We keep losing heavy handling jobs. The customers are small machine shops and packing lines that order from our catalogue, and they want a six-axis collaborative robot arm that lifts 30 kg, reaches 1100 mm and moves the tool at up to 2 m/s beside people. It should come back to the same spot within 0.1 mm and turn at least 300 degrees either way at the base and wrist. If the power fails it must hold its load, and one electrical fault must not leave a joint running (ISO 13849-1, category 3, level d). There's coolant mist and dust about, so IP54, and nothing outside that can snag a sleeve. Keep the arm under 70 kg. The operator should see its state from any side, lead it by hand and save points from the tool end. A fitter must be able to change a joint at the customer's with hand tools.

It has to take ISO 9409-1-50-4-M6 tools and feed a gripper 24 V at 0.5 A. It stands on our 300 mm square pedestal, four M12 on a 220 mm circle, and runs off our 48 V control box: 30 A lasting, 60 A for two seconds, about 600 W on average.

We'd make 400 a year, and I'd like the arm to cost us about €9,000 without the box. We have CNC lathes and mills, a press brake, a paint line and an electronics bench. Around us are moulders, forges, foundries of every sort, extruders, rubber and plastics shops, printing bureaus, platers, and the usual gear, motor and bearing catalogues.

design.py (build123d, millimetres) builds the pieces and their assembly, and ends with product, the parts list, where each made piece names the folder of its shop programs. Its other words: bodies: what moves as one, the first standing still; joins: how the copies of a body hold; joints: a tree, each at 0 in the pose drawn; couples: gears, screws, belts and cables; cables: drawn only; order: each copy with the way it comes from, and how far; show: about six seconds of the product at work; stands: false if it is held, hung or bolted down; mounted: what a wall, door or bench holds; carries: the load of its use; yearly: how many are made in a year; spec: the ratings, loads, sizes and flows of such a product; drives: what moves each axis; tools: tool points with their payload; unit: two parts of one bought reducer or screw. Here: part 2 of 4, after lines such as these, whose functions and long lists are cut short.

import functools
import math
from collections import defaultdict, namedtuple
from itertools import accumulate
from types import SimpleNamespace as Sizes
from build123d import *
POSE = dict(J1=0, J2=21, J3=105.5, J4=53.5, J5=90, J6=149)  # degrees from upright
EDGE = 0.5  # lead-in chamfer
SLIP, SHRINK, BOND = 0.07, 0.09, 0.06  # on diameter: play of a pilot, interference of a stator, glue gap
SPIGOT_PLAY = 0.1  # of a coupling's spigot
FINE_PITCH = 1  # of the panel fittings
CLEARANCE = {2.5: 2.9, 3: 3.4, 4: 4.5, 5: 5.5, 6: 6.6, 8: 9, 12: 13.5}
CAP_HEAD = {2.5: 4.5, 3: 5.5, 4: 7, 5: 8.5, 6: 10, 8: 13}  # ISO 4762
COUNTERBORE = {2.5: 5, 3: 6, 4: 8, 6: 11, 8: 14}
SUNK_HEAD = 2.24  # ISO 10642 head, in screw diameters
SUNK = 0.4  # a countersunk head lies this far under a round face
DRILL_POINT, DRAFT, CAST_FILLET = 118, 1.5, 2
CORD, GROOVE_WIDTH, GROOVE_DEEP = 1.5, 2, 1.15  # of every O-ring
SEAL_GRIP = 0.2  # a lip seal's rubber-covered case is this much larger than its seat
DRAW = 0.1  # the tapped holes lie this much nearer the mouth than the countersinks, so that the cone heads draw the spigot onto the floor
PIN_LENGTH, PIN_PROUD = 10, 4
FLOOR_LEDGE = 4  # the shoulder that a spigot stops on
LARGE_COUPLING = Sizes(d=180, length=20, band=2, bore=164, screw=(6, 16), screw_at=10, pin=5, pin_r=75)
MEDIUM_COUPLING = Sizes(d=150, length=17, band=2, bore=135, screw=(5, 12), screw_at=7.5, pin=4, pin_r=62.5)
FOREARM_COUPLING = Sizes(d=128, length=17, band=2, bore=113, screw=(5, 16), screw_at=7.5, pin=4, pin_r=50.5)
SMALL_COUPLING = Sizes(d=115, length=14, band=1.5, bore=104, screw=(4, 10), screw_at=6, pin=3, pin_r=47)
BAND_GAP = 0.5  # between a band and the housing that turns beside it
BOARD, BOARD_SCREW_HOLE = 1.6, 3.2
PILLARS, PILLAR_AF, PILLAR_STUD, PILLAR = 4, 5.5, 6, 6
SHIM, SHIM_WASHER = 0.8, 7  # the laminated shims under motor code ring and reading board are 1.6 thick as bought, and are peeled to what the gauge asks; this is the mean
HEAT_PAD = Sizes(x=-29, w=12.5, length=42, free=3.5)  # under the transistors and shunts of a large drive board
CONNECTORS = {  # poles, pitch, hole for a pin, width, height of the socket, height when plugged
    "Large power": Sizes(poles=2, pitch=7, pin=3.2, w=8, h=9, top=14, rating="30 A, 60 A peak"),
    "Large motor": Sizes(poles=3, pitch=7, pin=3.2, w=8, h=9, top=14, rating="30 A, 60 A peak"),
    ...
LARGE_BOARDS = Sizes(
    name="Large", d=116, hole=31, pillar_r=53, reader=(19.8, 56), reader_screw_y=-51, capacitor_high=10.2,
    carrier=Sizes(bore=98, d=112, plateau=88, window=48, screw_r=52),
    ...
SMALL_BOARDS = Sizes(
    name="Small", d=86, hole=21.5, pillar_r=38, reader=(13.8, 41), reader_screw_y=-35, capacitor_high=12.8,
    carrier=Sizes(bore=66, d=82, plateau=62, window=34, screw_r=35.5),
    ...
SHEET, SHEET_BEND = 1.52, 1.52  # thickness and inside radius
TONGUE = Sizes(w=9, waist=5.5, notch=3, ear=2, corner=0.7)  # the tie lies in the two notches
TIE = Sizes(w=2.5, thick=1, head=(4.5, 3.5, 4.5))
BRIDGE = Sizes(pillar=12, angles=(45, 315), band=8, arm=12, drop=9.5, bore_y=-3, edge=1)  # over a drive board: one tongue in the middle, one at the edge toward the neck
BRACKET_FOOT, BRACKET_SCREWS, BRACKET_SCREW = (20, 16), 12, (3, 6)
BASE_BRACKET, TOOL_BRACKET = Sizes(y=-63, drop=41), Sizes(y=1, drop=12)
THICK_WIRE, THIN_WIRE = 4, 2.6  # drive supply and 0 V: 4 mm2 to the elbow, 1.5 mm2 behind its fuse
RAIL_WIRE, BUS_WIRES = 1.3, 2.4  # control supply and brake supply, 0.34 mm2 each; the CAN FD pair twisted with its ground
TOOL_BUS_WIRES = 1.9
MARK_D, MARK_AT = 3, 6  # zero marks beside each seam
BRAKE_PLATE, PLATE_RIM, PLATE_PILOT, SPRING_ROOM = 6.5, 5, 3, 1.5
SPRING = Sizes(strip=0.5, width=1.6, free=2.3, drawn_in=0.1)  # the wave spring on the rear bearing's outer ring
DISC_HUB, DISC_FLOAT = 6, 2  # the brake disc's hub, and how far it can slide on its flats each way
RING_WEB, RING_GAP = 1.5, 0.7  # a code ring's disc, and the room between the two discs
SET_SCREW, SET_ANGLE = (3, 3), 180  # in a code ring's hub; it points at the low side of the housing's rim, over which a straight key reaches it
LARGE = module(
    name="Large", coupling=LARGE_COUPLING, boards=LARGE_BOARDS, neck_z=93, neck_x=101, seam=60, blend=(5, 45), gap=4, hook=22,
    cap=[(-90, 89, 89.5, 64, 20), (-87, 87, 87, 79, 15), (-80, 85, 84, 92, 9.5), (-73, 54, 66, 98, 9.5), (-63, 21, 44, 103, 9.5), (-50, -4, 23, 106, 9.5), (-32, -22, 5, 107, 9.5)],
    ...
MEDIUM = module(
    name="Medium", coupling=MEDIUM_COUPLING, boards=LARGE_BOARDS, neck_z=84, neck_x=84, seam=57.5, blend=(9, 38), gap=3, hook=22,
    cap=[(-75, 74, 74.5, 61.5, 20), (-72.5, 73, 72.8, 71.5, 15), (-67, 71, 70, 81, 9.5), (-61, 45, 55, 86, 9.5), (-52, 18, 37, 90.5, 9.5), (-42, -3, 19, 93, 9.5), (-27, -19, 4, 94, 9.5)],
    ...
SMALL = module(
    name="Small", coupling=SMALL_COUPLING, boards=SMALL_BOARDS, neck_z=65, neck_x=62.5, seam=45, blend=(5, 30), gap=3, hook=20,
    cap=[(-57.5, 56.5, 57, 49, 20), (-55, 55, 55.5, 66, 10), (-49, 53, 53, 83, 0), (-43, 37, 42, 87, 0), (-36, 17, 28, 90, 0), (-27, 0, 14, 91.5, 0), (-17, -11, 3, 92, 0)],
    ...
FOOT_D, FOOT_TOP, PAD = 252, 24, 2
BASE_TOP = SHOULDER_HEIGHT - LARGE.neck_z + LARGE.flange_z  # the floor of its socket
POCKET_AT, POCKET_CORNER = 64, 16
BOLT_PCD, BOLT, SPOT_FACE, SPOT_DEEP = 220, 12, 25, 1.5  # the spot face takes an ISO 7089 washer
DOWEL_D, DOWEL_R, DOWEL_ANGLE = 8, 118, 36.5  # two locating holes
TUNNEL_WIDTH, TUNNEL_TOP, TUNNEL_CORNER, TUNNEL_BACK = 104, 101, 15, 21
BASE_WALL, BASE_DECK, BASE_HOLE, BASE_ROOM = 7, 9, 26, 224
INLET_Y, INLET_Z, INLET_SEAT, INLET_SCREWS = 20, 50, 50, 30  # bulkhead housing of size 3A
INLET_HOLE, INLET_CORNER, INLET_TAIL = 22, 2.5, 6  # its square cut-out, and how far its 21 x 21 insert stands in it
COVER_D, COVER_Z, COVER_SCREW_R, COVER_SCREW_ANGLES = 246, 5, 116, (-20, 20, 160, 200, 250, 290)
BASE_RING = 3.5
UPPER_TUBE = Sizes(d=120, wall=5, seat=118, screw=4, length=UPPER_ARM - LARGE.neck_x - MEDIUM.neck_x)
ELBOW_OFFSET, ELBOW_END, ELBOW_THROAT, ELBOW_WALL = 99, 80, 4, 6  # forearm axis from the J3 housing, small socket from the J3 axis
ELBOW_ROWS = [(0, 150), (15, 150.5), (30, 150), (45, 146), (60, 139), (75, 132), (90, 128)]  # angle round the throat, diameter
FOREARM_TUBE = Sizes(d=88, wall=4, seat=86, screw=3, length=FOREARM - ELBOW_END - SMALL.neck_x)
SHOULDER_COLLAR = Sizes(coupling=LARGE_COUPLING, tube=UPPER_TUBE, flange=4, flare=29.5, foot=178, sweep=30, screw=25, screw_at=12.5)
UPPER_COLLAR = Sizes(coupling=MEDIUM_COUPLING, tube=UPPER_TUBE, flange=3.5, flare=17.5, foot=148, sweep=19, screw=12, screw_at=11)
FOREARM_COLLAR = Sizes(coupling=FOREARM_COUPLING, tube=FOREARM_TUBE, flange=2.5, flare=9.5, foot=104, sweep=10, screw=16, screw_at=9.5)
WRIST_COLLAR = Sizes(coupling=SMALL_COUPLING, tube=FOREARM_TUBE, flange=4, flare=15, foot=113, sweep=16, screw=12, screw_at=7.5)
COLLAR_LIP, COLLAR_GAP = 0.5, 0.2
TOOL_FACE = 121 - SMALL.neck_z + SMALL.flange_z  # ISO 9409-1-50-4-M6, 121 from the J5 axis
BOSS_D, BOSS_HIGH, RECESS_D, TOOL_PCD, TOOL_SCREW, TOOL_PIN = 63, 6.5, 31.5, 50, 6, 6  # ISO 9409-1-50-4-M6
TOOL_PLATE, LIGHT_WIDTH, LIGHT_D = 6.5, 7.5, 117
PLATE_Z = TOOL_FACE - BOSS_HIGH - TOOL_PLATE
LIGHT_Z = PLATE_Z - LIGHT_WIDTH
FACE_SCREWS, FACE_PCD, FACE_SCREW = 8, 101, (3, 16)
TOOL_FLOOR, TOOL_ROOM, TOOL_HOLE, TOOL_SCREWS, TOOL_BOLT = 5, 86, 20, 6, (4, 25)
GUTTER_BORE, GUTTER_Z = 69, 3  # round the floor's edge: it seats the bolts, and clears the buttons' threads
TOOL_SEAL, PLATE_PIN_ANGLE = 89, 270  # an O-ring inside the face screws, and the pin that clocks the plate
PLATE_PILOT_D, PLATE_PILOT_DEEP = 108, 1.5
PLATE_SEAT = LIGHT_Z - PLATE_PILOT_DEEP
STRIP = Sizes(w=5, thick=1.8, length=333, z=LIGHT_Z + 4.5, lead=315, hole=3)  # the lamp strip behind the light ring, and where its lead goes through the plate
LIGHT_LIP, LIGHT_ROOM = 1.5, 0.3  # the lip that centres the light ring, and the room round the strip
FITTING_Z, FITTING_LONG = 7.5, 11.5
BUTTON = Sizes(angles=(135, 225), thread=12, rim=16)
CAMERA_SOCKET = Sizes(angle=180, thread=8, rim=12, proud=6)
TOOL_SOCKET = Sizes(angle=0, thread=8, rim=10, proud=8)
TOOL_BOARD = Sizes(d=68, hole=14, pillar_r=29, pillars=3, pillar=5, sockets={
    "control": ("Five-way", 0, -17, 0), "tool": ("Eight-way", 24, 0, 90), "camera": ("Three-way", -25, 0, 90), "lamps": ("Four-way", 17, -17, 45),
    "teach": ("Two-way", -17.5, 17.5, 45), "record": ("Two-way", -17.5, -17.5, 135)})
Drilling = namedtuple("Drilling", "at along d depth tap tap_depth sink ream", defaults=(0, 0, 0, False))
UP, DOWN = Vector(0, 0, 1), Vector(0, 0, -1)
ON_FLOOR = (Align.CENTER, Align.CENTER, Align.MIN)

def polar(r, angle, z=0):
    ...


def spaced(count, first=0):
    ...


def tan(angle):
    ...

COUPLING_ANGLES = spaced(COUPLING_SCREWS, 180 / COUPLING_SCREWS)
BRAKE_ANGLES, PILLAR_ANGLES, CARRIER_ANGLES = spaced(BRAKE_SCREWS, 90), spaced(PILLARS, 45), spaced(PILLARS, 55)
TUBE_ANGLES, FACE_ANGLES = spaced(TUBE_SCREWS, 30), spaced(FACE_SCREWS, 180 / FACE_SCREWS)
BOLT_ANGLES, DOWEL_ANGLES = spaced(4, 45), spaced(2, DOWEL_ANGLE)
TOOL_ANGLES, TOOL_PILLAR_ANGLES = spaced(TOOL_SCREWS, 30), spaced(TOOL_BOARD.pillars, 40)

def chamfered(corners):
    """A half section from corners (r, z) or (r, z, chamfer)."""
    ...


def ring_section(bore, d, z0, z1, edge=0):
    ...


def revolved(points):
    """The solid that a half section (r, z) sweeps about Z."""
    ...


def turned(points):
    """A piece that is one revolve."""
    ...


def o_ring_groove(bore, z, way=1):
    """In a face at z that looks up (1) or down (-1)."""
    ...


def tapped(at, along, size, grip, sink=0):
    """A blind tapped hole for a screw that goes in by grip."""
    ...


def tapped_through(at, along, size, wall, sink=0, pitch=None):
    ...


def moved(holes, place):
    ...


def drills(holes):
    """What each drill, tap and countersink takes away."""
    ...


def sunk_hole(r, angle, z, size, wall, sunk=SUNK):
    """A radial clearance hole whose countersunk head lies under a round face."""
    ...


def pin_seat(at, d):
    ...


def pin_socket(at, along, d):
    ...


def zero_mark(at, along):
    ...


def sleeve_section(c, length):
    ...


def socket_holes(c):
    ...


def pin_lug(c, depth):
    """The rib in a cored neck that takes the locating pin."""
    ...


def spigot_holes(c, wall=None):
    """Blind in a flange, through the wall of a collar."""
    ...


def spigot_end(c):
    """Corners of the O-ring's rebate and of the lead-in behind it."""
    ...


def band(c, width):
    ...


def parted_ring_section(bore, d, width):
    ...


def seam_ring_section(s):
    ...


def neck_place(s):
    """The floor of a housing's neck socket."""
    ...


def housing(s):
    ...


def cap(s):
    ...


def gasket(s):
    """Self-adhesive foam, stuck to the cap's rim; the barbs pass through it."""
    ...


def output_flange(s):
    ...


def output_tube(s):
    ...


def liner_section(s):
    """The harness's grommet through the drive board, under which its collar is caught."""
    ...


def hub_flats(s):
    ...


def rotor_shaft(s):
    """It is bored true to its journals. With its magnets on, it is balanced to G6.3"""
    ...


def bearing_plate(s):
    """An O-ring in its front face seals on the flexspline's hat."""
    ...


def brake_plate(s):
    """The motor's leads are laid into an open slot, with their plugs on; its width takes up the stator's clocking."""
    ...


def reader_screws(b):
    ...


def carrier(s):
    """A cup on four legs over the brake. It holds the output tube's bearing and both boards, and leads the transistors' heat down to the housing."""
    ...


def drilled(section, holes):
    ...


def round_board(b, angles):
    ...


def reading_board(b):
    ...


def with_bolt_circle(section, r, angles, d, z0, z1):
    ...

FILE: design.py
def wave_spring(s):
    """It preloads both rotor bearings. It is drawn as it sits, pressed a little into the ring and the floor that it parts."""
    strip, width, r, waves = SPRING.strip, SPRING.width, s.rear[2] / 2 - 1.2, s.spring_waves
    rise = SPRING_ROOM + 2 * SPRING.drawn_in - strip
    with BuildPart() as piece:
        for first in spaced(waves):
            sections = []
            for k in range(13):
                angle = first + 360 / waves * k / 12
                z = strip / 2 - SPRING.drawn_in + rise * (1 - math.cos(math.radians(angle * waves))) / 2
                sections.append(Plane(polar(r, angle, z), x_dir=polar(1, angle), z_dir=polar(1, angle + 90)) * Face.make_rect(width, strip))
            loft(sections)
    return piece.part


def lip_seal(bore, d, width):
    shaft, outside = bore / 2 - 0.15, (d + SEAL_GRIP) / 2
    back = min(1.2, (outside - shaft) / 3)
    return turned(chamfered([(shaft + 0.6, 0), (outside, 0, 0.4), (outside, width, 0.3), (outside - back, width), (outside - back, 1.2), (shaft + 0.6 + back / 2, 1.2),
                             (shaft + 0.6 + back / 2, width - 0.4), (shaft + 0.3, width - 0.4), (shaft, width - 1.2), (shaft + 0.6, width / 2)]))


def brake_body(s):
    """Magnet with coil and springs, three spacers, and the pressure plate."""
    with BuildPart() as piece:
        add(turned(ring_section(s.hub_d + 10, s.brake_d, s.brake_z, s.brake_end - 9.2, EDGE)))
        add(turned(ring_section(s.hub_d + 10, s.brake_d, s.brake_end - 3, s.brake_end, EDGE)))
        with Locations(*[polar(s.brake_screw_r, a, s.brake_z) for a in BRAKE_ANGLES]):
            Cylinder(s.brake_screw[0] / 2 + 1.3, s.brake_h, align=ON_FLOOR)
            Cylinder(CLEARANCE[s.brake_screw[0]] / 2, s.brake_h, align=ON_FLOOR, mode=Mode.SUBTRACT)
    return piece.part


def brake_armature(s):
    section = ring_section(s.hub_d + 10, s.brake_d, s.brake_end - 9.2, s.brake_end - 6.2, 0.3)
    return with_bolt_circle(section, s.brake_screw_r, BRAKE_ANGLES, s.brake_screw[0] + 2.7, s.brake_end - 10, s.brake_end)


def brake_disc(s):
    """It floats on the shaft's flats, so that the springs press it between armature and pressure plate however far its linings wear."""
    hub = s.flats_z + DISC_FLOAT
    with BuildPart() as piece:
        with BuildSketch(Plane.XY.offset(s.brake_end - 6)):
            Circle(s.brake_screw_r - 4.5)
        extrude(amount=2.8)
        with BuildSketch(Plane.XY.offset(hub)):
            Circle(s.hub_d / 2 + 4)
        extrude(amount=DISC_HUB)
        with BuildSketch(Plane.XY.offset(hub)):
            Circle(s.hub_d / 2)
            Rectangle(s.hub_d + 2, hub_flats(s), mode=Mode.INTERSECT)
        extrude(amount=DISC_HUB, mode=Mode.SUBTRACT)
        add(revolved([(0, hub), (s.hub_d / 2 + 0.4, hub), (s.hub_d / 2 - 1.1, hub + 1.5), (0, hub + 1.5)]), mode=Mode.SUBTRACT)
    return piece.part


def ring_hub(s, kind):
    """Bore and outside radius of a code ring's hub, and the height of its set screw."""
    bore, z = {"motor": (s.ring_seat / 2, s.hub_z + 3), "output": (s.tube_seat / 2, s.code_z + 2.4)}[kind]
    return bore, bore + SET_SCREW[1], z


def code_ring(s, kind, corners):
    _, hub, z = ring_hub(s, kind)
    return drilled(chamfered(corners), [Drilling(polar(hub, SET_ANGLE, z), -polar(1, SET_ANGLE), SET_SCREW[0], SET_SCREW[1] + 1)])


def motor_code_ring(s):
    """Its disc passes over the brake's screws and under the output's ring."""
    (bore, hub, _), k, top = ring_hub(s, "motor"), s.boards.motor_ring, s.code_z - RING_WEB - RING_GAP
    return code_ring(s, "motor", [(bore, s.hub_z, 0.4), (hub, s.hub_z, 0.3), (hub, top - RING_WEB), (k.d / 2, top - RING_WEB, EDGE), (k.d / 2, s.code_z), (k.bore / 2, s.code_z), (k.bore / 2, top), (bore, top)])


def output_code_ring(s):
    (bore, hub, z), r, back = ring_hub(s, "output"), s.boards.output_ring.d / 2, s.code_z - RING_WEB
    return code_ring(s, "output", [(bore, back, 0.1), (r, back, 0.3), (r, s.code_z), (hub, s.code_z), (hub, 2 * z - s.code_z, 0.3), (bore, 2 * z - s.code_z, 0.3)])


def ring_shim(s):
    return turned(ring_section(s.ring_seat + 0.1, 2 * ring_hub(s, "motor")[1], s.hub_z - SHIM, s.hub_z))


def reader_shim():
    return turned(ring_section(BOARD_SCREW_HOLE, SHIM_WASHER, 0, SHIM))


def heat_pad():
    with BuildPart() as piece:
        Box(HEAT_PAD.w, HEAT_PAD.length, HEAT_PAD.free, align=ON_FLOOR)
    return piece.part


def pillar(length):
    """Hexagon spacer, M3: stud below, tapped above."""
    with BuildPart() as piece:
        with BuildSketch():
            RegularPolygon(PILLAR_AF / 2, 6, major_radius=False, rotation=30)
        extrude(amount=length)
        with BuildSketch():
            Circle(1.5)
        extrude(amount=-pillar_stud(length))
        with BuildSketch(Plane.XY.offset(length)):
            Circle(1.5)
        extrude(amount=-pillar_thread(length), mode=Mode.SUBTRACT)
    return piece.part


def pillar_stud(length):
    return min(PILLAR_STUD, length - 1)


def pillar_thread(length):
    return min(6, length - 1)


def connector_length(k):
    return (k.poles - 1) * k.pitch + k.w


def connector_nose(k):
    """The outline that plug and socket share; its cut corner is the key."""
    with BuildSketch() as nose:
        Rectangle(connector_length(k) - 1.4, k.w - 1.4)
        chamfer(nose.vertices().sort_by(lambda v: v.X + v.Y)[-1], k.w / 5)
    return nose.sketch


def socket(kind):
    k = CONNECTORS[kind]
    with BuildPart() as piece:
        Box(connector_length(k), k.w, k.h, align=ON_FLOOR)
        extrude(Pos(0, 0, 1.5) * connector_nose(k), amount=k.h, dir=UP, mode=Mode.SUBTRACT)
    return piece.part


def plug(kind):
    k = CONNECTORS[kind]
    with BuildPart() as piece:
        with BuildSketch(Plane.XY.offset(k.h)):
            RectangleRounded(connector_length(k), k.w, 0.8)
        extrude(amount=k.top - k.h)
        extrude(Pos(0, 0, 2) * connector_nose(k), amount=k.h - 2, dir=UP)
    return piece.part


# ---------------------------------------------------------------- harness anchors, all
# A plate lies on z = 0. A tongue is bent down from it; at its place, y = 0 is the face that the wires lie on.
BEND_OUT = SHEET_BEND + SHEET
Wires = namedtuple("Wires", "finish d socket pole across out")


def tongue_leg(drop):
    """What follows the bend, along y."""
    length = drop - SHEET_BEND
    with BuildSketch() as leg:
        Rectangle(TONGUE.w, length, align=(Align.CENTER, Align.MIN))
        with Locations((0, waist_drop(drop) - SHEET_BEND)), GridLocations(TONGUE.waist + TONGUE.w, 0, 2, 1):
            Rectangle(TONGUE.w, TONGUE.notch, mode=Mode.SUBTRACT)
        fillet(leg.vertices().filter_by(lambda v: v.Y > 0.1), TONGUE.corner)
    return leg.sketch


def waist_drop(drop):
    return drop - TONGUE.ear - TONGUE.notch / 2


def tongue(drop):
    with BuildPart() as piece:
        with BuildSketch(Plane((0, -BEND_OUT, -SHEET_BEND), x_dir=(0, 1, 0), z_dir=(1, 0, 0))):
            Circle(BEND_OUT)
            Circle(SHEET_BEND, mode=Mode.SUBTRACT)
            Rectangle(BEND_OUT, BEND_OUT, align=(Align.MIN, Align.MIN), mode=Mode.INTERSECT)
        extrude(amount=TONGUE.w / 2, both=True)
        with BuildSketch(Plane((0, 0, -SHEET_BEND), x_dir=(1, 0, 0), z_dir=(0, 1, 0))):
            add(tongue_leg(drop))
        extrude(amount=-SHEET)
    return piece.part


def anchor(plate, places, drop):
    with BuildPart() as piece:
        extrude(plate, amount=SHEET, dir=UP)
        add([place * tongue(drop) for place in places])
    return piece.part


def bridge_tongues(b):
    return {"bore": Pos(0, BRIDGE.bore_y), "neck": Pos(b.d / 2 + BRIDGE.edge, 0) * Rot(0, 0, -90)}


def bridge_plate(b):
    """A bow from pillar to pillar round the neck's sockets, and an arm from one of them to the middle."""
    first, last = (polar(b.pillar_r, a) for a in BRIDGE.angles)
    middle, edge = BRIDGE.bore_y - BEND_OUT, b.d / 2 + BRIDGE.edge - BEND_OUT
    bow = edge - SHEET - BRIDGE.band / 2
    with BuildSketch() as plate:
        SlotArc(Edge.make_three_point_arc(first, (bow, 0), last), BRIDGE.band)
        elbow = Vector(0, middle - BRIDGE.arm / 2 - 2 * SHEET)
        SlotCenterPoint((elbow + last) / 2, last, BRIDGE.arm)
        with Locations((0, middle)):
            Rectangle(TONGUE.w, middle - elbow.Y, align=(Align.CENTER, Align.MAX))
        with Locations((edge, 0)):
            Rectangle(edge - bow, TONGUE.w, align=(Align.MAX, Align.CENTER))
        with Locations(first, last):
            Circle(CLEARANCE[3] / 2, mode=Mode.SUBTRACT)
    return plate.sketch


def bracket_screws():
    return [Vector(side * BRACKET_SCREWS / 2, -BEND_OUT - BRACKET_FOOT[1] + 6) for side in (1, -1)]


def bracket_plate():
    wide, long = BRACKET_FOOT
    with BuildSketch() as plate:
        with Locations((0, -BEND_OUT)):
            Rectangle(TONGUE.w, long / 2, align=(Align.CENTER, Align.MAX))
        with Locations((0, -BEND_OUT - long)):
            RectangleRounded(wide, long - 2 * SHEET, 2, align=(Align.CENTER, Align.MIN))
        with Locations(*bracket_screws()):
            Circle(CLEARANCE[BRACKET_SCREW[0]] / 2, mode=Mode.SUBTRACT)
    return plate.sketch


def bundle(power):
    """The harness as it lies on a tongue: the power pair next to it, and over that the bus between the control and brake supplies. The tool needs neither power nor brake supply."""
    bus = BUS_WIRES if power else TOOL_BUS_WIRES
    beside, out = (bus + RAIL_WIRE) / 2, power + RAIL_WIRE / 2
    wires = [Wires("orange rubber", RAIL_WIRE, "control", 0, -beside, out), Wires("violet rubber", bus, "control", 2, 0, power + bus / 2)]
    return wires + [Wires("brown rubber", RAIL_WIRE, "control", 4, beside, out), Wires("red rubber", power, "power", 0, -power / 2, power / 2),
                    Wires("black rubber", power, "power", 1, power / 2, power / 2)] * bool(power)


def bundle_height(power):
    return max(w.out + w.d / 2 for w in bundle(power))


def cable_tie(power):
    """Drawn tight round a tongue's waist and the wires, with its head behind the tongue and its tail cut off."""
    half, high, waist = max(abs(w.across) + w.d / 2 for w in bundle(power)), bundle_height(power), TONGUE.waist / 2
    side = [(waist, -SHEET), *([(half, 0.3 * power), (half, 0.7 * power)] if half > waist else [(waist, high - RAIL_WIRE)]), ((BUS_WIRES + RAIL_WIRE) / 2 + 0.5, high - 0.6), (BUS_WIRES / 3, high)]
    with BuildSketch() as held:
        Polygon(*side, *((-x, y) for x, y in side[::-1]), align=None)
    with BuildPart() as piece:
        extrude(offset(held.sketch, TIE.thick) - held.sketch, amount=TIE.w / 2, both=True)
        with Locations((0, -SHEET - TIE.thick / 2)):
            Box(*TIE.head, align=(Align.CENTER, Align.MAX, Align.CENTER))
    return piece.part


# ---------------------------------------------------------------- standard parts
def screw(standard, size, length):
    """ISO 4762 cap, ISO 10642 countersunk, ISO 7380 button head or ISO 4026 set screw; the shank points down from the bearing face."""
    r, tip = size / 2, min(0.12 * size, 0.6)
    if standard == "ISO4762":
        top, head = size, [(r, 0), (CAP_HEAD[size] / 2, 0), (CAP_HEAD[size] / 2, size, 0.1 * size)]
    elif standard == "ISO10642":
        top, head = 0, [(r, r - SUNK_HEAD * r), (SUNK_HEAD * r, 0)]
    elif standard == "ISO4026":
        top, head = 0, [(r, 0)]
    else:
        top, head = 0.55 * size, [(r, 0), (1.9 * r, 0), (1.9 * r, 0.08 * size), (1.6 * r, 0.3 * size), (0.8 * r, 0.55 * size)]
    key = {"ISO4762": {2.5: 2, 3: 2.5, 4: 3, 5: 4, 6: 5, 8: 6}, "ISO4026": {3: 1.5}}.get(standard, {3: 2, 4: 2.5, 5: 3, 6: 4})[size]
    with BuildPart() as piece:
        add(turned(chamfered([(0, -length), (r, -length, tip), *head, (0, top)])))
        with BuildSketch(Plane.XY.offset(top)):
            RegularPolygon(key / 2, 6, major_radius=False)
        extrude(amount=-0.45 * size, mode=Mode.SUBTRACT)
    return piece.part


def dowel(d):
    return turned(chamfered([(0, 0), (d / 2, 0, 0.1 * d), (d / 2, PIN_LENGTH, 0.1 * d), (0, PIN_LENGTH)]))


def o_ring(bore):
    with BuildPart() as piece:
        Torus((bore + CORD) / 2, CORD / 2)
    return piece.part


# ---------------------------------------------------------------- base
BASE_SLEEVE = LARGE_COUPLING.length + LARGE.gap - 1
BASE_SEAM = BASE_TOP - BAND_GAP
INLET_PLACE = Location(Plane((0, INLET_Y, INLET_Z), x_dir=(1, 0, 0), z_dir=(0, 1, 0)))
BASE_ANCHOR = Pos(0, BASE_BRACKET.y, BASE_TOP - BASE_DECK - SHEET)  # under the deck


def bolt_pockets(z, high, grow=0, taper=0.0):
    """Four quadrants that open outward from the bolts."""
    with BuildPart() as pockets:
        with BuildSketch(Plane.XY.offset(z)):
            with GridLocations(2 * POCKET_AT + FOOT_D / 2, 2 * POCKET_AT + FOOT_D / 2, 2, 2):
                RectangleRounded(FOOT_D / 2 + 2 * grow, FOOT_D / 2 + 2 * grow, POCKET_CORNER + grow)
        extrude(amount=high, taper=taper)
    return pockets.part


def tunnel(grow=0, lean=DRAFT):
    """The connector's recess; grown, the wall round it, which leans the other way for draft."""
    half, top = TUNNEL_WIDTH / 2 + grow, TUNNEL_TOP + grow
    with BuildPart() as piece:
        with BuildSketch(Plane.XZ) as section:
            Polygon((-half, 0), (half, 0), (half - top * tan(lean), top), (top * tan(lean) - half, top), align=None)
            if not grow:
                fillet(section.vertices().group_by(Axis.Y)[-1], TUNNEL_CORNER)
        extrude(amount=-FOOT_D)
        split(bisect_by=Plane((0, TUNNEL_BACK - grow, 0), z_dir=(0, 1, -tan(lean))))
        if not grow:
            fillet([e for e in piece.faces().sort_by(Axis.Y)[0].edges() if e.center().Z > 1], 2 * CAST_FILLET)
    return piece.part


def base_room():
    deck = BASE_TOP - BASE_DECK
    with BuildPart() as room:
        add(revolved([(0, 0), (BASE_ROOM / 2, 0), (BASE_ROOM / 2 - 1, FOOT_TOP + 18), (LARGE.r - BASE_WALL + 2, deck), (0, deck)]))
        add(bolt_pockets(0, BASE_TOP, BASE_WALL, -DRAFT * 1.4), mode=Mode.SUBTRACT)
        add(tunnel(BASE_WALL + 2, -1.1), mode=Mode.SUBTRACT)
        split(bisect_by=Plane((0, POCKET_AT - BASE_WALL - 0.5, 0), z_dir=(0, 1, tan(DRAFT * 1.4))), keep=Keep.BOTTOM)
        fillet([e for e in room.edges() if e.center().Z > 1], CAST_FILLET)
    return room.part


def cover_outline(play=0):
    """Inside the four pads."""
    with BuildSketch() as outline:
        Circle(COVER_D / 2 - play)
        with GridLocations(2 * POCKET_AT + FOOT_D / 2, 2 * POCKET_AT + FOOT_D / 2, 2, 2):
            RectangleRounded(FOOT_D / 2 + 2 * play, FOOT_D / 2 + 2 * play, POCKET_CORNER + play, mode=Mode.SUBTRACT)
    return outline.sketch


def base_skin():
    """The cone on its four pads, with the bolt pockets."""
    with BuildPart() as piece:
        with BuildSketch(Plane.XZ):
            Polygon((0, 0), (FOOT_D / 2, 0), (FOOT_D / 2, PAD), (FOOT_D / 2 - 0.5, FOOT_TOP), (LARGE.r, BASE_SEAM), (0, BASE_SEAM), align=None)
        revolve(axis=Axis.Z)
        add(Solid.make_cylinder(FOOT_D, PAD).cut(bolt_pockets(0, PAD)), mode=Mode.SUBTRACT)
        add(bolt_pockets(FOOT_TOP, BASE_TOP - FOOT_TOP, taper=-DRAFT), mode=Mode.SUBTRACT)
    return piece.part


def base_hollow():
    """The cover's recess, the connector's tunnel and the room behind it."""
    with BuildPart() as hollow:
        extrude(cover_outline(), amount=COVER_Z, dir=UP)
        add(tunnel())
        add(base_room())
    return hollow.part


def base_holes():
    through = FOOT_TOP + 1
    return [*(Drilling(polar(BOLT_PCD / 2, a), UP, CLEARANCE[BOLT], through) for a in BOLT_ANGLES),
            *(Drilling(polar(DOWEL_R, a), UP, DOWEL_D, through, ream=True) for a in DOWEL_ANGLES),
            *(tapped(polar(COVER_SCREW_R, a, COVER_Z), UP, 4, 8 - SHEET) for a in COVER_SCREW_ANGLES),
            *moved([tapped_through(Vector(side * INLET_SCREWS / 2, 0, 0), DOWN, 3, BASE_WALL + 2) for side in (1, -1)], INLET_PLACE),
            *moved([tapped(p + UP * SHEET, UP, BRACKET_SCREW[0], BRACKET_SCREW[1] - SHEET) for p in bracket_screws()], BASE_ANCHOR),
            *moved(socket_holes(LARGE_COUPLING), Pos(0, 0, BASE_TOP))]


def base_top_section():
    c = LARGE_COUPLING
    return chamfered([(0, BASE_SEAM), (c.d / 2 - c.band, BASE_SEAM), (c.d / 2 - c.band, BASE_TOP + BASE_SLEEVE, EDGE), (c.bore / 2, BASE_TOP + BASE_SLEEVE, 0.8), (c.bore / 2, BASE_TOP), (0, BASE_TOP)])


def make_base():
    with BuildPart() as piece:
        add(base_skin())
        add(base_hollow(), mode=Mode.SUBTRACT)
        add(revolved(base_top_section()))
        with Locations((0, 0, TUNNEL_TOP)):
            Cylinder(BASE_HOLE / 2, BASE_TOP, align=ON_FLOOR, mode=Mode.SUBTRACT)
        with Locations(*[polar(BOLT_PCD / 2, a, FOOT_TOP - SPOT_DEEP) for a in BOLT_ANGLES]):
            Cylinder(SPOT_FACE / 2, 2 * SPOT_DEEP, align=ON_FLOOR, mode=Mode.SUBTRACT)
        with Locations(INLET_PLACE):
            Cylinder(INLET_SEAT / 2, BASE_WALL, align=ON_FLOOR, mode=Mode.SUBTRACT)
        with BuildSketch(Plane(INLET_PLACE)):
            RectangleRounded(INLET_HOLE, INLET_HOLE, INLET_CORNER)
        extrude(amount=-2 * BASE_WALL, mode=Mode.SUBTRACT)
        add(drills(base_holes()), mode=Mode.SUBTRACT)
    return piece.part


def cover_sketch():
    with BuildSketch() as outline:
        add(cover_outline(1))
        with Locations((0, TUNNEL_BACK + FOOT_D / 2)):
            Rectangle(2 * POCKET_AT + 10, FOOT_D - 2 * (POCKET_AT + 5 - TUNNEL_BACK), mode=Mode.SUBTRACT)
            RectangleRounded(TUNNEL_WIDTH, FOOT_D, 2, mode=Mode.SUBTRACT)
        with Locations(*[polar(COVER_SCREW_R, a) for a in COVER_SCREW_ANGLES]):
            Circle(CLEARANCE[4] / 2, mode=Mode.SUBTRACT)
    return outline.sketch


def make_base_cover():
    with BuildPart() as piece:
        extrude(cover_sketch(), amount=SHEET, dir=UP)
    return piece.part


def base_ring_section():
    return parted_ring_section(LARGE.d - 2 * LARGE_COUPLING.band + 0.2, LARGE.d, BASE_RING)


def make_base_connector():
    """Bulkhead housing of size 3A with its gasket and locking lever; three power contacts, earth, and four signal contacts."""
    with BuildPart() as piece:
        with BuildSketch():
            RectangleRounded(INLET_SCREWS + 10, 28, 5)
            with GridLocations(INLET_SCREWS, 0, 2, 1):
                Circle(CLEARANCE[3] / 2, mode=Mode.SUBTRACT)
        extrude(amount=3.5)
        with BuildSketch():
            RectangleRounded(24, 26, 4)
        extrude(amount=25)
        with BuildSketch():
            RectangleRounded(INLET_HOLE - 1, INLET_HOLE - 1, INLET_CORNER - 0.5)
        extrude(amount=-INLET_TAIL)
        with BuildSketch(Plane.XY.offset(25)):
            RectangleRounded(21, 22, 2)
        extrude(amount=-3, mode=Mode.SUBTRACT)
        with BuildSketch(Plane.XY.offset(22)):
            with GridLocations(12, 13, 2, 2):
                Circle(2.2)
            with GridLocations(4.5, 0, 4, 1):
                Circle(1)
        extrude(amount=-5, mode=Mode.SUBTRACT)
        with BuildSketch(Plane.YZ):
            Polygon((-12, 9), (-16, 11), (-16, 22), (-19, 27), (-17.5, 28), (-14, 23), (-12, 20), align=None)
        extrude(amount=9, both=True)
    return piece.part


# ---------------------------------------------------------------- tubes, collars and elbow
def collar_length(k):
    return k.coupling.length + k.flange + k.flare


def collar_section(k):
    """The flare runs as an arc between the two points that follow the flange."""
    c, bore = k.coupling, k.tube.seat / 2
    spigot, rim, top = (c.bore - SPIGOT_PLAY) / 2, c.length + k.flange, collar_length(k)
    return chamfered([(bore, 0, EDGE), *spigot_end(c), (spigot, c.length + COLLAR_GAP), (c.d / 2, c.length + COLLAR_GAP, 0.3), (c.d / 2, rim, 0.6),
                      (k.foot / 2, rim), (k.tube.d / 2 + COLLAR_LIP, top), (bore, top, 0.3)])


def tube_screw_sunk(k):
    """So deep that the tip ends at the tube's bore."""
    return max(SUNK, (k.coupling.bore - k.tube.d) / 2 + k.tube.wall - k.screw)


def collar_holes(k):
    c, wall = k.coupling, (k.coupling.bore - k.tube.seat) / 2
    return spigot_holes(c, wall) + [sunk_hole(c.bore / 2, a, k.screw_at, k.tube.screw, wall, tube_screw_sunk(k)) for a in TUBE_ANGLES]


def collar(k):
    points = collar_section(k)
    foot = points.index((k.foot / 2, k.coupling.length + k.flange))
    with BuildPart() as piece:
        with BuildSketch(Plane.XZ):
            with BuildLine():
                Polyline(*points[foot + 1:], *points[:foot + 1])
                RadiusArc(points[foot], points[foot + 1], k.sweep)
            make_face()
        revolve(axis=Axis.Z)
        add(drills(collar_holes(k)), mode=Mode.SUBTRACT)
    return piece.part


def tube_section(lower, upper):
    t = lower.tube
    bore, seat, z0, z1 = t.d / 2 - t.wall, (t.seat - 2 * BOND) / 2, collar_length(lower), t.length - collar_length(upper)
    return chamfered([(bore, 0.5, EDGE), (seat, 0.5, EDGE), (seat, z0), (t.d / 2, z0), (t.d / 2, z1), (seat, z1), (seat, t.length - 0.5, EDGE), (bore, t.length - 0.5, EDGE)])


def tube_holes(lower, upper):
    t = lower.tube
    return [tapped_through(polar(t.seat / 2, a, z), -polar(1, a), t.screw, t.wall) for z in (lower.screw_at, t.length - upper.screw_at) for a in TUBE_ANGLES]


ELBOW_AXIS = -(ELBOW_OFFSET + MEDIUM.flange_z)  # the forearm's axis, from the floor of the large socket
ELBOW_PIVOT = Vector(MEDIUM.r + ELBOW_THROAT, 0, ELBOW_AXIS + FOREARM_COUPLING.d / 2 + ELBOW_THROAT)
ELBOW_SOCKET = Location(Plane((ELBOW_END, 0, ELBOW_AXIS), x_dir=DOWN, z_dir=(1, 0, 0)))
ELBOW_SLEEVE = MEDIUM_COUPLING.length + MEDIUM.gap - 1


def elbow_body(hollow=False, spare=0):
    """Round sections that fan about the throat; hollow gives the room inside, which narrows to the sockets' ledges."""
    sections = []
    for angle, d in ELBOW_ROWS:
        out = Vector(-polar(1, angle).X, 0, -polar(1, angle).Y)
        ledge = {0: MEDIUM_COUPLING, 90: FOREARM_COUPLING}.get(angle)
        r = d / 2 if not hollow else ledge.bore / 2 - FLOOR_LEDGE if ledge else d / 2 - ELBOW_WALL * (1.25 if angle in (15, 75) else 1)
        sections.append(Plane(ELBOW_PIVOT + out * (ELBOW_THROAT + d / 2), x_dir=out, z_dir=out.cross(Vector(0, 1, 0))) * Face(Wire.make_circle(r)))
    with BuildPart() as body:
        loft(sections)
        extrude(sections[0], amount=spare - ELBOW_PIVOT.Z, dir=UP)
        extrude(sections[-1], amount=spare + ELBOW_END - ELBOW_PIVOT.X, dir=(1, 0, 0))
    return body.part


def elbow_room(spare=0):
    with BuildPart() as room:
        add(elbow_body(True, spare))
        add([place * Pos(0, 0, spare) * pin_lug(c, 10 + spare) for place, c in ((Pos(), MEDIUM_COUPLING), (ELBOW_SOCKET, FOREARM_COUPLING))], mode=Mode.SUBTRACT)
    return room.part


def elbow_holes():
    marks = [zero_mark((0, side * MEDIUM.r, -MARK_AT), (0, -side, 0)) for side in (1, -1)]
    return socket_holes(MEDIUM_COUPLING) + moved(socket_holes(FOREARM_COUPLING), ELBOW_SOCKET) + marks


def make_elbow():
    with BuildPart() as piece:
        add(elbow_body())
        add(elbow_room(), mode=Mode.SUBTRACT)
        add(revolved(sleeve_section(MEDIUM_COUPLING, ELBOW_SLEEVE)))
        add(ELBOW_SOCKET * revolved(sleeve_section(FOREARM_COUPLING, FOREARM_COUPLING.length)))
        add(drills(elbow_holes()), mode=Mode.SUBTRACT)
    return piece.part

# ---------------------------------------------------------------- tool head
TOOL_ANCHOR = Pos(0, TOOL_BRACKET.y, TOOL_FLOOR + SHEET) * Rot(180, 0, 0)  # on the floor, with its tongue through the board


def tool_body_section():
    c = SMALL_COUPLING
    return chamfered([(c.bore / 2, -c.length, 0.8), (c.d / 2, -c.length, EDGE), (c.d / 2, LIGHT_Z, 0.3), (PLATE_PILOT_D / 2, LIGHT_Z, 0.3), (PLATE_PILOT_D / 2, PLATE_SEAT),
                      (TOOL_ROOM / 2, PLATE_SEAT, EDGE), (TOOL_ROOM / 2, TOOL_FLOOR), (TOOL_HOLE / 2, TOOL_FLOOR, 1), (TOOL_HOLE / 2, 0, 1), (c.bore / 2, 0)])


def tool_body_holes():
    wall = SMALL.r - TOOL_ROOM / 2
    fittings = [(a, BUTTON) for a in BUTTON.angles] + [(k.angle, k) for k in (CAMERA_SOCKET, TOOL_SOCKET)]
    return [*(Drilling(polar(SMALL.ring_pcd / 2, a, TOOL_FLOOR), DOWN, CLEARANCE[TOOL_BOLT[0]], TOOL_FLOOR + 0.5) for a in TOOL_ANGLES),
            *(tapped(polar(FACE_PCD / 2, a, PLATE_SEAT), DOWN, FACE_SCREW[0], PLATE_SEAT - (FACE_SEAT - FACE_SCREW[1])) for a in FACE_ANGLES),
            *(tapped_through(polar(TOOL_BOARD.pillar_r, a, TOOL_FLOOR), DOWN, 3, TOOL_FLOOR) for a in TOOL_PILLAR_ANGLES),
            *moved([tapped_through(p + UP * SHEET, UP, BRACKET_SCREW[0], TOOL_FLOOR) for p in bracket_screws()], TOOL_ANCHOR),
            pin_socket(polar(SMALL_COUPLING.pin_r, 90), UP, SMALL_COUPLING.pin), pin_socket(PLATE_PIN_AT, DOWN, SMALL_COUPLING.pin),
            *(tapped_through(polar(SMALL.r, a, FITTING_Z), -polar(1, a), k.thread, wall, k.rim, FINE_PITCH) for a, k in fittings)]


FACE_SEAT = PLATE_Z + TOOL_PLATE - FACE_SCREW[0] - 1  # under the heads of the face screws
PLATE_PIN_AT = polar(FACE_PCD / 2, PLATE_PIN_ANGLE, PLATE_SEAT)


def tool_plate_section():
    pilot, face = (PLATE_PILOT_D - SLIP) / 2, PLATE_Z + TOOL_PLATE
    return chamfered([(0, PLATE_Z), (TOOL_ROOM / 2, PLATE_Z), (TOOL_ROOM / 2, PLATE_SEAT, 0.3), (pilot, PLATE_SEAT, EDGE), (pilot, PLATE_Z), (SMALL.r, PLATE_Z, 0.3), (SMALL.r, face, 0.8),
                      (BOSS_D / 2, face), (BOSS_D / 2, TOOL_FACE, EDGE), (RECESS_D / 2, TOOL_FACE, EDGE), (RECESS_D / 2, face), (0, face)])


def tool_face_holes():
    face = PLATE_Z + TOOL_PLATE
    return [*(Drilling(polar(FACE_PCD / 2, a, face), DOWN, CLEARANCE[FACE_SCREW[0]], face - PLATE_SEAT + 0.5) for a in FACE_ANGLES),
            *(Drilling(polar(TOOL_PCD / 2, a, TOOL_FACE), DOWN, 5, 9.6, TOOL_SCREW, 8) for a in spaced(4, 45)),
            Drilling(polar(TOOL_PCD / 2, 180, TOOL_FACE), DOWN, TOOL_PIN, 7, ream=True)]


def plate_hidden_holes():
    """The way for the lamp strip's lead, and the pin's seat."""
    lead = Drilling(polar(PLATE_PILOT_D / 2, STRIP.lead, STRIP.z), -polar(1, STRIP.lead), STRIP.hole, (PLATE_PILOT_D - TOOL_ROOM) / 2 + 1)
    return [lead, pin_seat(PLATE_PIN_AT, SMALL_COUPLING.pin)]


def make_lamp_strip():
    """An unbroken line of red, green and blue chips, stuck round the plate's skirt; its lead leaves from the back of one end."""
    r = (PLATE_PILOT_D - SLIP) / 2
    with BuildPart() as piece:
        with BuildSketch(Plane.XZ.rotated((0, 0, STRIP.lead - 3))):
            Polygon(*ring_section(2 * r, 2 * (r + STRIP.thick), STRIP.z - STRIP.w / 2, STRIP.z + STRIP.w / 2), align=None)
        revolve(axis=Axis.Z, revolution_arc=math.degrees(STRIP.length / r))
    return piece.part


def make_tool_plate():
    with BuildPart() as piece:
        add(drilled(tool_plate_section(), tool_face_holes() + plate_hidden_holes()))
        with Locations(*[polar(FACE_PCD / 2, a, FACE_SEAT) for a in FACE_ANGLES]):
            Cylinder(COUNTERBORE[FACE_SCREW[0]] / 2, TOOL_PLATE, align=ON_FLOOR, mode=Mode.SUBTRACT)
    return piece.part


def light_ring_section():
    """Opal polycarbonate, which evens out the strip's light."""
    lip, room, top = PLATE_PILOT_D / 2 + 0.1, PLATE_PILOT_D / 2 + STRIP.thick + LIGHT_ROOM, LIGHT_WIDTH - 0.15
    return chamfered([(lip, 0, 0.3), (LIGHT_D / 2, 0, 1), (LIGHT_D / 2, top, 1), (room, top, 0.3), (room, LIGHT_LIP), (lip, LIGHT_LIP, EDGE)])


def fitting(k, crown):
    """A panel fitting; z = 0 is the tool body's outside."""
    seat = (k.rim - k.thread) / 2
    return turned(chamfered([(0, -FITTING_LONG), (k.thread / 2, -FITTING_LONG, EDGE), (k.thread / 2, -seat), *crown]))


def make_button():
    r = BUTTON.rim / 2
    return fitting(BUTTON, [(r - 0.5, -0.5), (r - 0.9, -0.1), (r - 2.5, 0), (r - 2.5, -0.4), (r - 2.8, -0.4), (r - 2.8, 0.1), (r / 2, 0.3), (0, 0.4)])


def make_camera_socket():
    """M8 socket under its dust cap."""
    k = CAMERA_SOCKET
    return fitting(k, [(k.rim / 2, 0), (k.rim / 2, k.proud, 0.8), (0, k.proud)])


def make_tool_socket():
    """M8 socket, IEC 61076-2-104."""
    k = TOOL_SOCKET
    return fitting(k, [(k.rim / 2, 0), (k.rim / 2, k.proud, EDGE), (3, k.proud), (3, k.proud - 4), (0, k.proud - 4)])


# ================================================================ the made pieces
MODULES = {s.name: s for s in (LARGE, MEDIUM, SMALL)}


def make_large_housing():
    return housing(LARGE)


def make_medium_housing():
    return housing(MEDIUM)


def make_small_housing():
    return housing(SMALL)


def make_large_cap():
    return cap(LARGE)


def make_medium_cap():
    return cap(MEDIUM)


def make_small_cap():
    return cap(SMALL)


def make_large_gasket():
    return gasket(LARGE)


def make_medium_gasket():
    return gasket(MEDIUM)


def make_small_gasket():
    return gasket(SMALL)


def make_large_output_flange():
    return output_flange(LARGE)


def make_medium_output_flange():
    return output_flange(MEDIUM)


def make_small_output_flange():
    return output_flange(SMALL)


def make_large_output_tube():
    return output_tube(LARGE)


def make_medium_output_tube():
    return output_tube(MEDIUM)


def make_small_output_tube():
    return output_tube(SMALL)


def make_large_liner():
    return turned(liner_section(LARGE))


def make_medium_liner():
    return turned(liner_section(MEDIUM))


def make_small_liner():
    return turned(liner_section(SMALL))


def make_large_rotor_shaft():
    return rotor_shaft(LARGE)


def make_medium_rotor_shaft():
    return rotor_shaft(MEDIUM)


def make_small_rotor_shaft():
    return rotor_shaft(SMALL)


def make_large_bearing_plate():
    return bearing_plate(LARGE)


def make_medium_bearing_plate():
    return bearing_plate(MEDIUM)


def make_small_bearing_plate():
    return bearing_plate(SMALL)


def make_large_brake_plate():
    return brake_plate(LARGE)


def make_medium_brake_plate():
    return brake_plate(MEDIUM)


def make_small_brake_plate():
    return brake_plate(SMALL)


def make_large_carrier():
    return carrier(LARGE)


def make_medium_carrier():
    return carrier(MEDIUM)


def make_small_carrier():
    return carrier(SMALL)


def make_large_seam_ring():
    return turned(seam_ring_section(LARGE))


def make_large_reading_board():
    return reading_board(LARGE_BOARDS)


def make_large_drive_board():
    return round_board(LARGE_BOARDS, PILLAR_ANGLES)


def make_small_seam_ring():
    return turned(seam_ring_section(SMALL))


def make_small_reading_board():
    return reading_board(SMALL_BOARDS)


def make_small_drive_board():
    return round_board(SMALL_BOARDS, PILLAR_ANGLES)


def make_large_bridge():
    return anchor(bridge_plate(LARGE_BOARDS), bridge_tongues(LARGE_BOARDS).values(), BRIDGE.drop)


def make_small_bridge():
    return anchor(bridge_plate(SMALL_BOARDS), bridge_tongues(SMALL_BOARDS).values(), BRIDGE.drop)


def make_base_bracket():
    return anchor(bracket_plate(), [Pos()], BASE_BRACKET.drop)


def make_tool_bracket():
    return anchor(bracket_plate(), [Pos()], TOOL_BRACKET.drop)


def make_large_band():
    return band(LARGE_COUPLING, LARGE_COUPLING.length)


def make_medium_band():
    return band(MEDIUM_COUPLING, MEDIUM_COUPLING.length)


def make_elbow_band():
    return band(MEDIUM_COUPLING, MEDIUM_COUPLING.length + MEDIUM.gap - BAND_GAP)


def make_forearm_band():
    return band(FOREARM_COUPLING, FOREARM_COUPLING.length)


def make_small_band():
    return band(SMALL_COUPLING, SMALL_COUPLING.length)


def make_base_ring():
    return turned(base_ring_section())


def make_shoulder_collar():
    return collar(SHOULDER_COLLAR)


def make_upper_collar():
    return collar(UPPER_COLLAR)


def make_forearm_collar():
    return collar(FOREARM_COLLAR)


def make_wrist_collar():
    return collar(WRIST_COLLAR)


def make_upper_tube():
    return drilled(tube_section(SHOULDER_COLLAR, UPPER_COLLAR), tube_holes(SHOULDER_COLLAR, UPPER_COLLAR))


def make_forearm_tube():
    return drilled(tube_section(FOREARM_COLLAR, WRIST_COLLAR), tube_holes(FOREARM_COLLAR, WRIST_COLLAR))


def make_tool_body():
    with BuildPart() as piece:
        add(drilled(tool_body_section(), tool_body_holes()))
        add(o_ring_groove(TOOL_SEAL, PLATE_SEAT), mode=Mode.SUBTRACT)
        add(revolved(ring_section(GUTTER_BORE, TOOL_ROOM, GUTTER_Z, TOOL_FLOOR)), mode=Mode.SUBTRACT)
    return piece.part


def make_light_ring():
    return turned(light_ring_section())


def make_tool_board():
    return round_board(TOOL_BOARD, TOOL_PILLAR_ANGLES)


# ================================================================ where each copy stands
def beyond(housing_place, s, angle):
    """The coupling at a joint's output, turned by angle."""
    return housing_place * Pos(0, 0, s.flange_z) * Rot(0, 0, angle)


def standing_on(coupling, s, angle):
    """The housing of a joint that stands on its output."""
    return coupling * Pos(0, 0, -s.flange_z) * Rot(0, 0, angle)


def held_by_neck(coupling, s):
    return coupling * neck_place(s).inverse()


BASE_SOCKET = Pos(0, 0, BASE_TOP)
J1_AT = standing_on(BASE_SOCKET, LARGE, POSE["J1"] - 90)
J2_AT = standing_on(J1_AT * neck_place(LARGE), LARGE, POSE["J2"] + 180)
UPPER_FOOT = J2_AT * neck_place(LARGE)
UPPER_HEAD = UPPER_FOOT * Pos(0, 0, UPPER_TUBE.length) * Rot(180, 0, 0)
J3_AT = held_by_neck(UPPER_HEAD, MEDIUM)
ELBOW_AT = beyond(J3_AT, MEDIUM, POSE["J3"] + 180)
FOREARM_FOOT = ELBOW_AT * ELBOW_SOCKET
FOREARM_HEAD = FOREARM_FOOT * Pos(0, 0, FOREARM_TUBE.length) * Rot(0, 180, 0)
J4_AT = held_by_neck(FOREARM_HEAD, SMALL)
J5_AT = held_by_neck(beyond(J4_AT, SMALL, 180 - POSE["J4"]), SMALL)
J6_AT = held_by_neck(beyond(J5_AT, SMALL, 180 - POSE["J5"]), SMALL)
J6_OUT = beyond(J6_AT, SMALL, POSE["J6"] - 90)
TOOL_AT = J6_OUT * Rot(180, 0, 0) * Rot(0, 0, -90)

# at, body: the housing's place and link; out, out_body: the same for the output; sense: the axis along the housing's z or against it
AXES = [Sizes(name="J1", s=LARGE, at=J1_AT, body="shoulder", out=BASE_SOCKET, out_body="base", reversed=True, sense=1, limit=360),
        Sizes(name="J2", s=LARGE, at=J2_AT, body="upper arm", out=J1_AT * neck_place(LARGE), out_body="shoulder", reversed=True, sense=1, limit=360),
        Sizes(name="J3", s=MEDIUM, at=J3_AT, body="upper arm", out=ELBOW_AT, out_body="forearm", reversed=False, sense=1, limit=160),
        Sizes(name="J4", s=SMALL, at=J4_AT, body="forearm", out=J5_AT * neck_place(SMALL), out_body="wrist 1", reversed=False, sense=-1, limit=360),
        Sizes(name="J5", s=SMALL, at=J5_AT, body="wrist 1", out=J6_AT * neck_place(SMALL), out_body="wrist 2", reversed=False, sense=-1, limit=360),
        Sizes(name="J6", s=SMALL, at=J6_AT, body="wrist 2", out=J6_OUT, out_body="tool", reversed=False, sense=1, limit=360)]
J1, J2, J3, J4, J5, J6 = AXES
# The power pair that leaves each drive board through the bore and through the neck; none goes on to the tool.
POWER_PAIRS = {"J1": dict(bore=THICK_WIRE, neck=THICK_WIRE), "J2": dict(bore=THICK_WIRE, neck=THICK_WIRE), "J3": dict(bore=THIN_WIRE, neck=THICK_WIRE),
               "J4": dict(bore=THIN_WIRE, neck=THIN_WIRE), "J5": dict(bore=THIN_WIRE, neck=THIN_WIRE), "J6": dict(bore=0, neck=THIN_WIRE)}
TIES = {THICK_WIRE: "Large cable tie", THIN_WIRE: "Small cable tie", 0: "Tool cable tie"}

PLACES, JOINS, STANDARD = defaultdict(list), [], {}
BODIES = defaultdict(list, base=[])
SCREW_NAMES = {"ISO4762": "Cap screw", "ISO10642": "Countersunk screw", "ISO7380": "Button screw", "ISO4026": "Set screw"}
FLIP = Rot(180, 0, 0)


def fit(piece, body, place):
    """Adds a copy to the robot and gives its name."""
    PLACES[piece].append(place)
    BODIES[body].append(f"{piece}-{len(PLACES[piece])}")
    return BODIES[body][-1]


def joined(how, host, copy):
    JOINS.append([copy, host, how])
    return copy


def way(place, direction):
    plane = Plane(place)
    return [round(v, 6) for v in plane.from_local_coords(direction) - plane.origin]


def put(names, place, side, travel):
    """A step of the assembly, from along (+1) or against (-1) the z of place."""
    return {"put": [names] if isinstance(names, str) else names, "from": way(place, UP * side), "travel": travel}


def group(name, first, *steps):
    return {"group": name, "steps": [{"put": [first]}, *steps]}


def fit_screw(standard, size, body, place):
    piece = f"{SCREW_NAMES[standard]} M{size[0]}x{size[1]}"
    STANDARD[piece] = f"{standard} M{size[0]}x{size[1]}"
    return fit(piece, body, place)


def screw_circle(size, body, place, r, angles, z, side, travel=30, standard="ISO4762"):
    names = [fit_screw(standard, size, body, place * Pos(polar(r, a, z)) * (Pos() if side > 0 else FLIP)) for a in angles]
    return put(names, place, side, size[1] + travel)


def radial(place, r, angle, z):
    return place * Rot(0, 0, angle) * Pos(r, 0, z) * Rot(0, 90, 0)


def radial_screws(size, body, place, r, angles, z, standard="ISO10642"):
    spots = [radial(place, r, a, z) for a in angles]
    return [put(fit_screw(standard, size, body, spot), spot, 1, size[1] + 3) for spot in spots]


def fit_pin(d, host, body, place):
    """A locating pin that stands out of its host against the z of place."""
    STANDARD[f"Pin {d}"] = f"ISO2338 {d}x{PIN_LENGTH}"
    return put(joined("press", host, fit(f"Pin {d}", body, place * Pos(0, 0, -PIN_PROUD))), place, -1, PIN_LENGTH)


def fit_o_ring(bore, body, place):
    STANDARD[f"O ring {bore:g}"] = f"ORING {bore:g}x{CORD}"
    return fit(f"O ring {bore:g}", body, place)


def spigot_fittings(c, host, body, place):
    """Locating pin and O-ring."""
    ring = fit_o_ring(c.bore - 2 * GROOVE_WIDTH, body, place * Pos(0, 0, GROOVE_DEEP / 2))
    return [fit_pin(c.pin, host, body, place * Pos(c.pin_r, 0, 0)), put(ring, place, -1, c.length + PIN_LENGTH)]


def close_coupling(c, piece, host, body, place, lift=0):
    """The radial screws, and the band that is stretched over them; it waits on the neck beside them, and rolls back there for service."""
    screws = radial_screws(c.screw, body, place, c.d / 2 - c.band - SUNK + DRAW / 2, COUPLING_ANGLES, c.screw_at + DRAW)
    return [*screws, {"put": [joined("press", host, fit(piece, body, place * Pos(0, 0, lift)))], "in_place": "opened"}]


def socket_place(board_place, spot):
    _, x, y, angle = spot
    return board_place * Pos(x, y, BOARD) * Rot(0, 0, angle)


def wired_board(name, piece, body, place, spots, travel, empty=()):
    """A board with its sockets soldered on: the group, and the step that plugs all but the empty ones."""
    board = fit(piece, body, place)
    sockets = {use: joined("solder", board, fit(f"{spot[0]} socket", body, socket_place(place, spot))) for use, spot in spots.items()}
    # A plug latches in its socket; latch and contacts are left out
    plugs = [joined("press", sockets[use], fit(f"{spot[0]} plug", body, socket_place(place, spot))) for use, spot in spots.items() if use not in empty]
    return group(name, board, put(list(sockets.values()), place, 1, 10)), put(plugs, place, 1, travel)


def pillar_circle(length, body, place, r, angles, z, travel):
    return put([fit(f"Pillar {length}", body, place * Pos(polar(r, a, z)) * Rot(0, 0, a)) for a in angles], place, 1, travel)


def tie_place(tongue_place, drop):
    return tongue_place * Pos(0, 0, -waist_drop(drop))


def fit_tie(power, host, body, place):
    return {"put": [joined("tie", host, fit(TIES[power], body, place))], "in_place": "tied"}


def bracket(piece, body, place):
    """Its copy, and the steps that screw it on."""
    copy = fit(piece, body, place)
    screws = [fit_screw("ISO7380", BRACKET_SCREW, body, place * Pos(p) * FLIP) for p in bracket_screws()]
    return copy, [put(copy, place, -1, BASE_TOP), put(screws, place, -1, BASE_TOP)]


def bridge_z(s):
    return s.drive_z + BOARD + BRIDGE.pillar


def bridge_tie(s, side):
    return Pos(0, 0, bridge_z(s)) * tie_place(bridge_tongues(s.boards)[side], BRIDGE.drop)


def reader_place(s):
    """The reading board lies face down over the code rings."""
    return Pos(0, 0, s.reader_z + BOARD) * Rot(0, 180, 0)


def onward_power(j):
    """The socket that feeds the wires in a joint's bore: behind a fuse where they thin for the wrist, and none in the last joint."""
    return {"J3": "wrist power", "J6": None}.get(j.name, "bore power")


def carrier_group(j):
    """The carrier with its bearing, pillars, heat pad and reading board.
    The board's two shims are peeled to the measured heights of its chips and of the output's code ring, both from the carrier's seat, for an air gap of 0.4 +-0.05."""
    s, b, at, seat = j.s, j.s.boards, j.at, j.at * Pos(0, 0, j.s.tube_bearing_z)
    cup, face = fit(f"{s.name} carrier", j.body, at), at * reader_place(s)
    rings = [joined("press", cup, fit(f"Bearing {s.tail[0]} outer ring", j.body, seat)), fit(f"Bearing {s.tail[0]} inner ring", j.out_body, seat)]
    reader, reader_plug = wired_board(f"{j.name} reading board", f"{b.name} reading board", j.body, face, {"encoder": b.sockets["encoder"]}, 10)
    shims = [fit("Reader shim", j.body, at * Pos(p + UP * (s.reader_seat - SHIM))) for p in reader_screws(b)]
    pad = [put(joined("glue", cup, fit("Heat pad", j.body, at * Pos(HEAT_PAD.x, 0, s.plateau_z))), at, 1, 10)] if b is LARGE_BOARDS else []  # the wrist's bridges lose under 2 W
    return group(f"{j.name} carrier", cup, put(rings, at, -1, s.r), put(shims, at, -1, s.r), reader, put(f"@{j.name} reading board", at, -1, s.r),
                 put([fit_screw("ISO4762", (3, 8), j.body, face * Pos(p + UP * BOARD)) for p in reader_screws(b)], face, 1, s.r), reader_plug,
                 pillar_circle(PILLAR, j.body, at, b.pillar_r, PILLAR_ANGLES, s.pillar_z, 15), *pad)
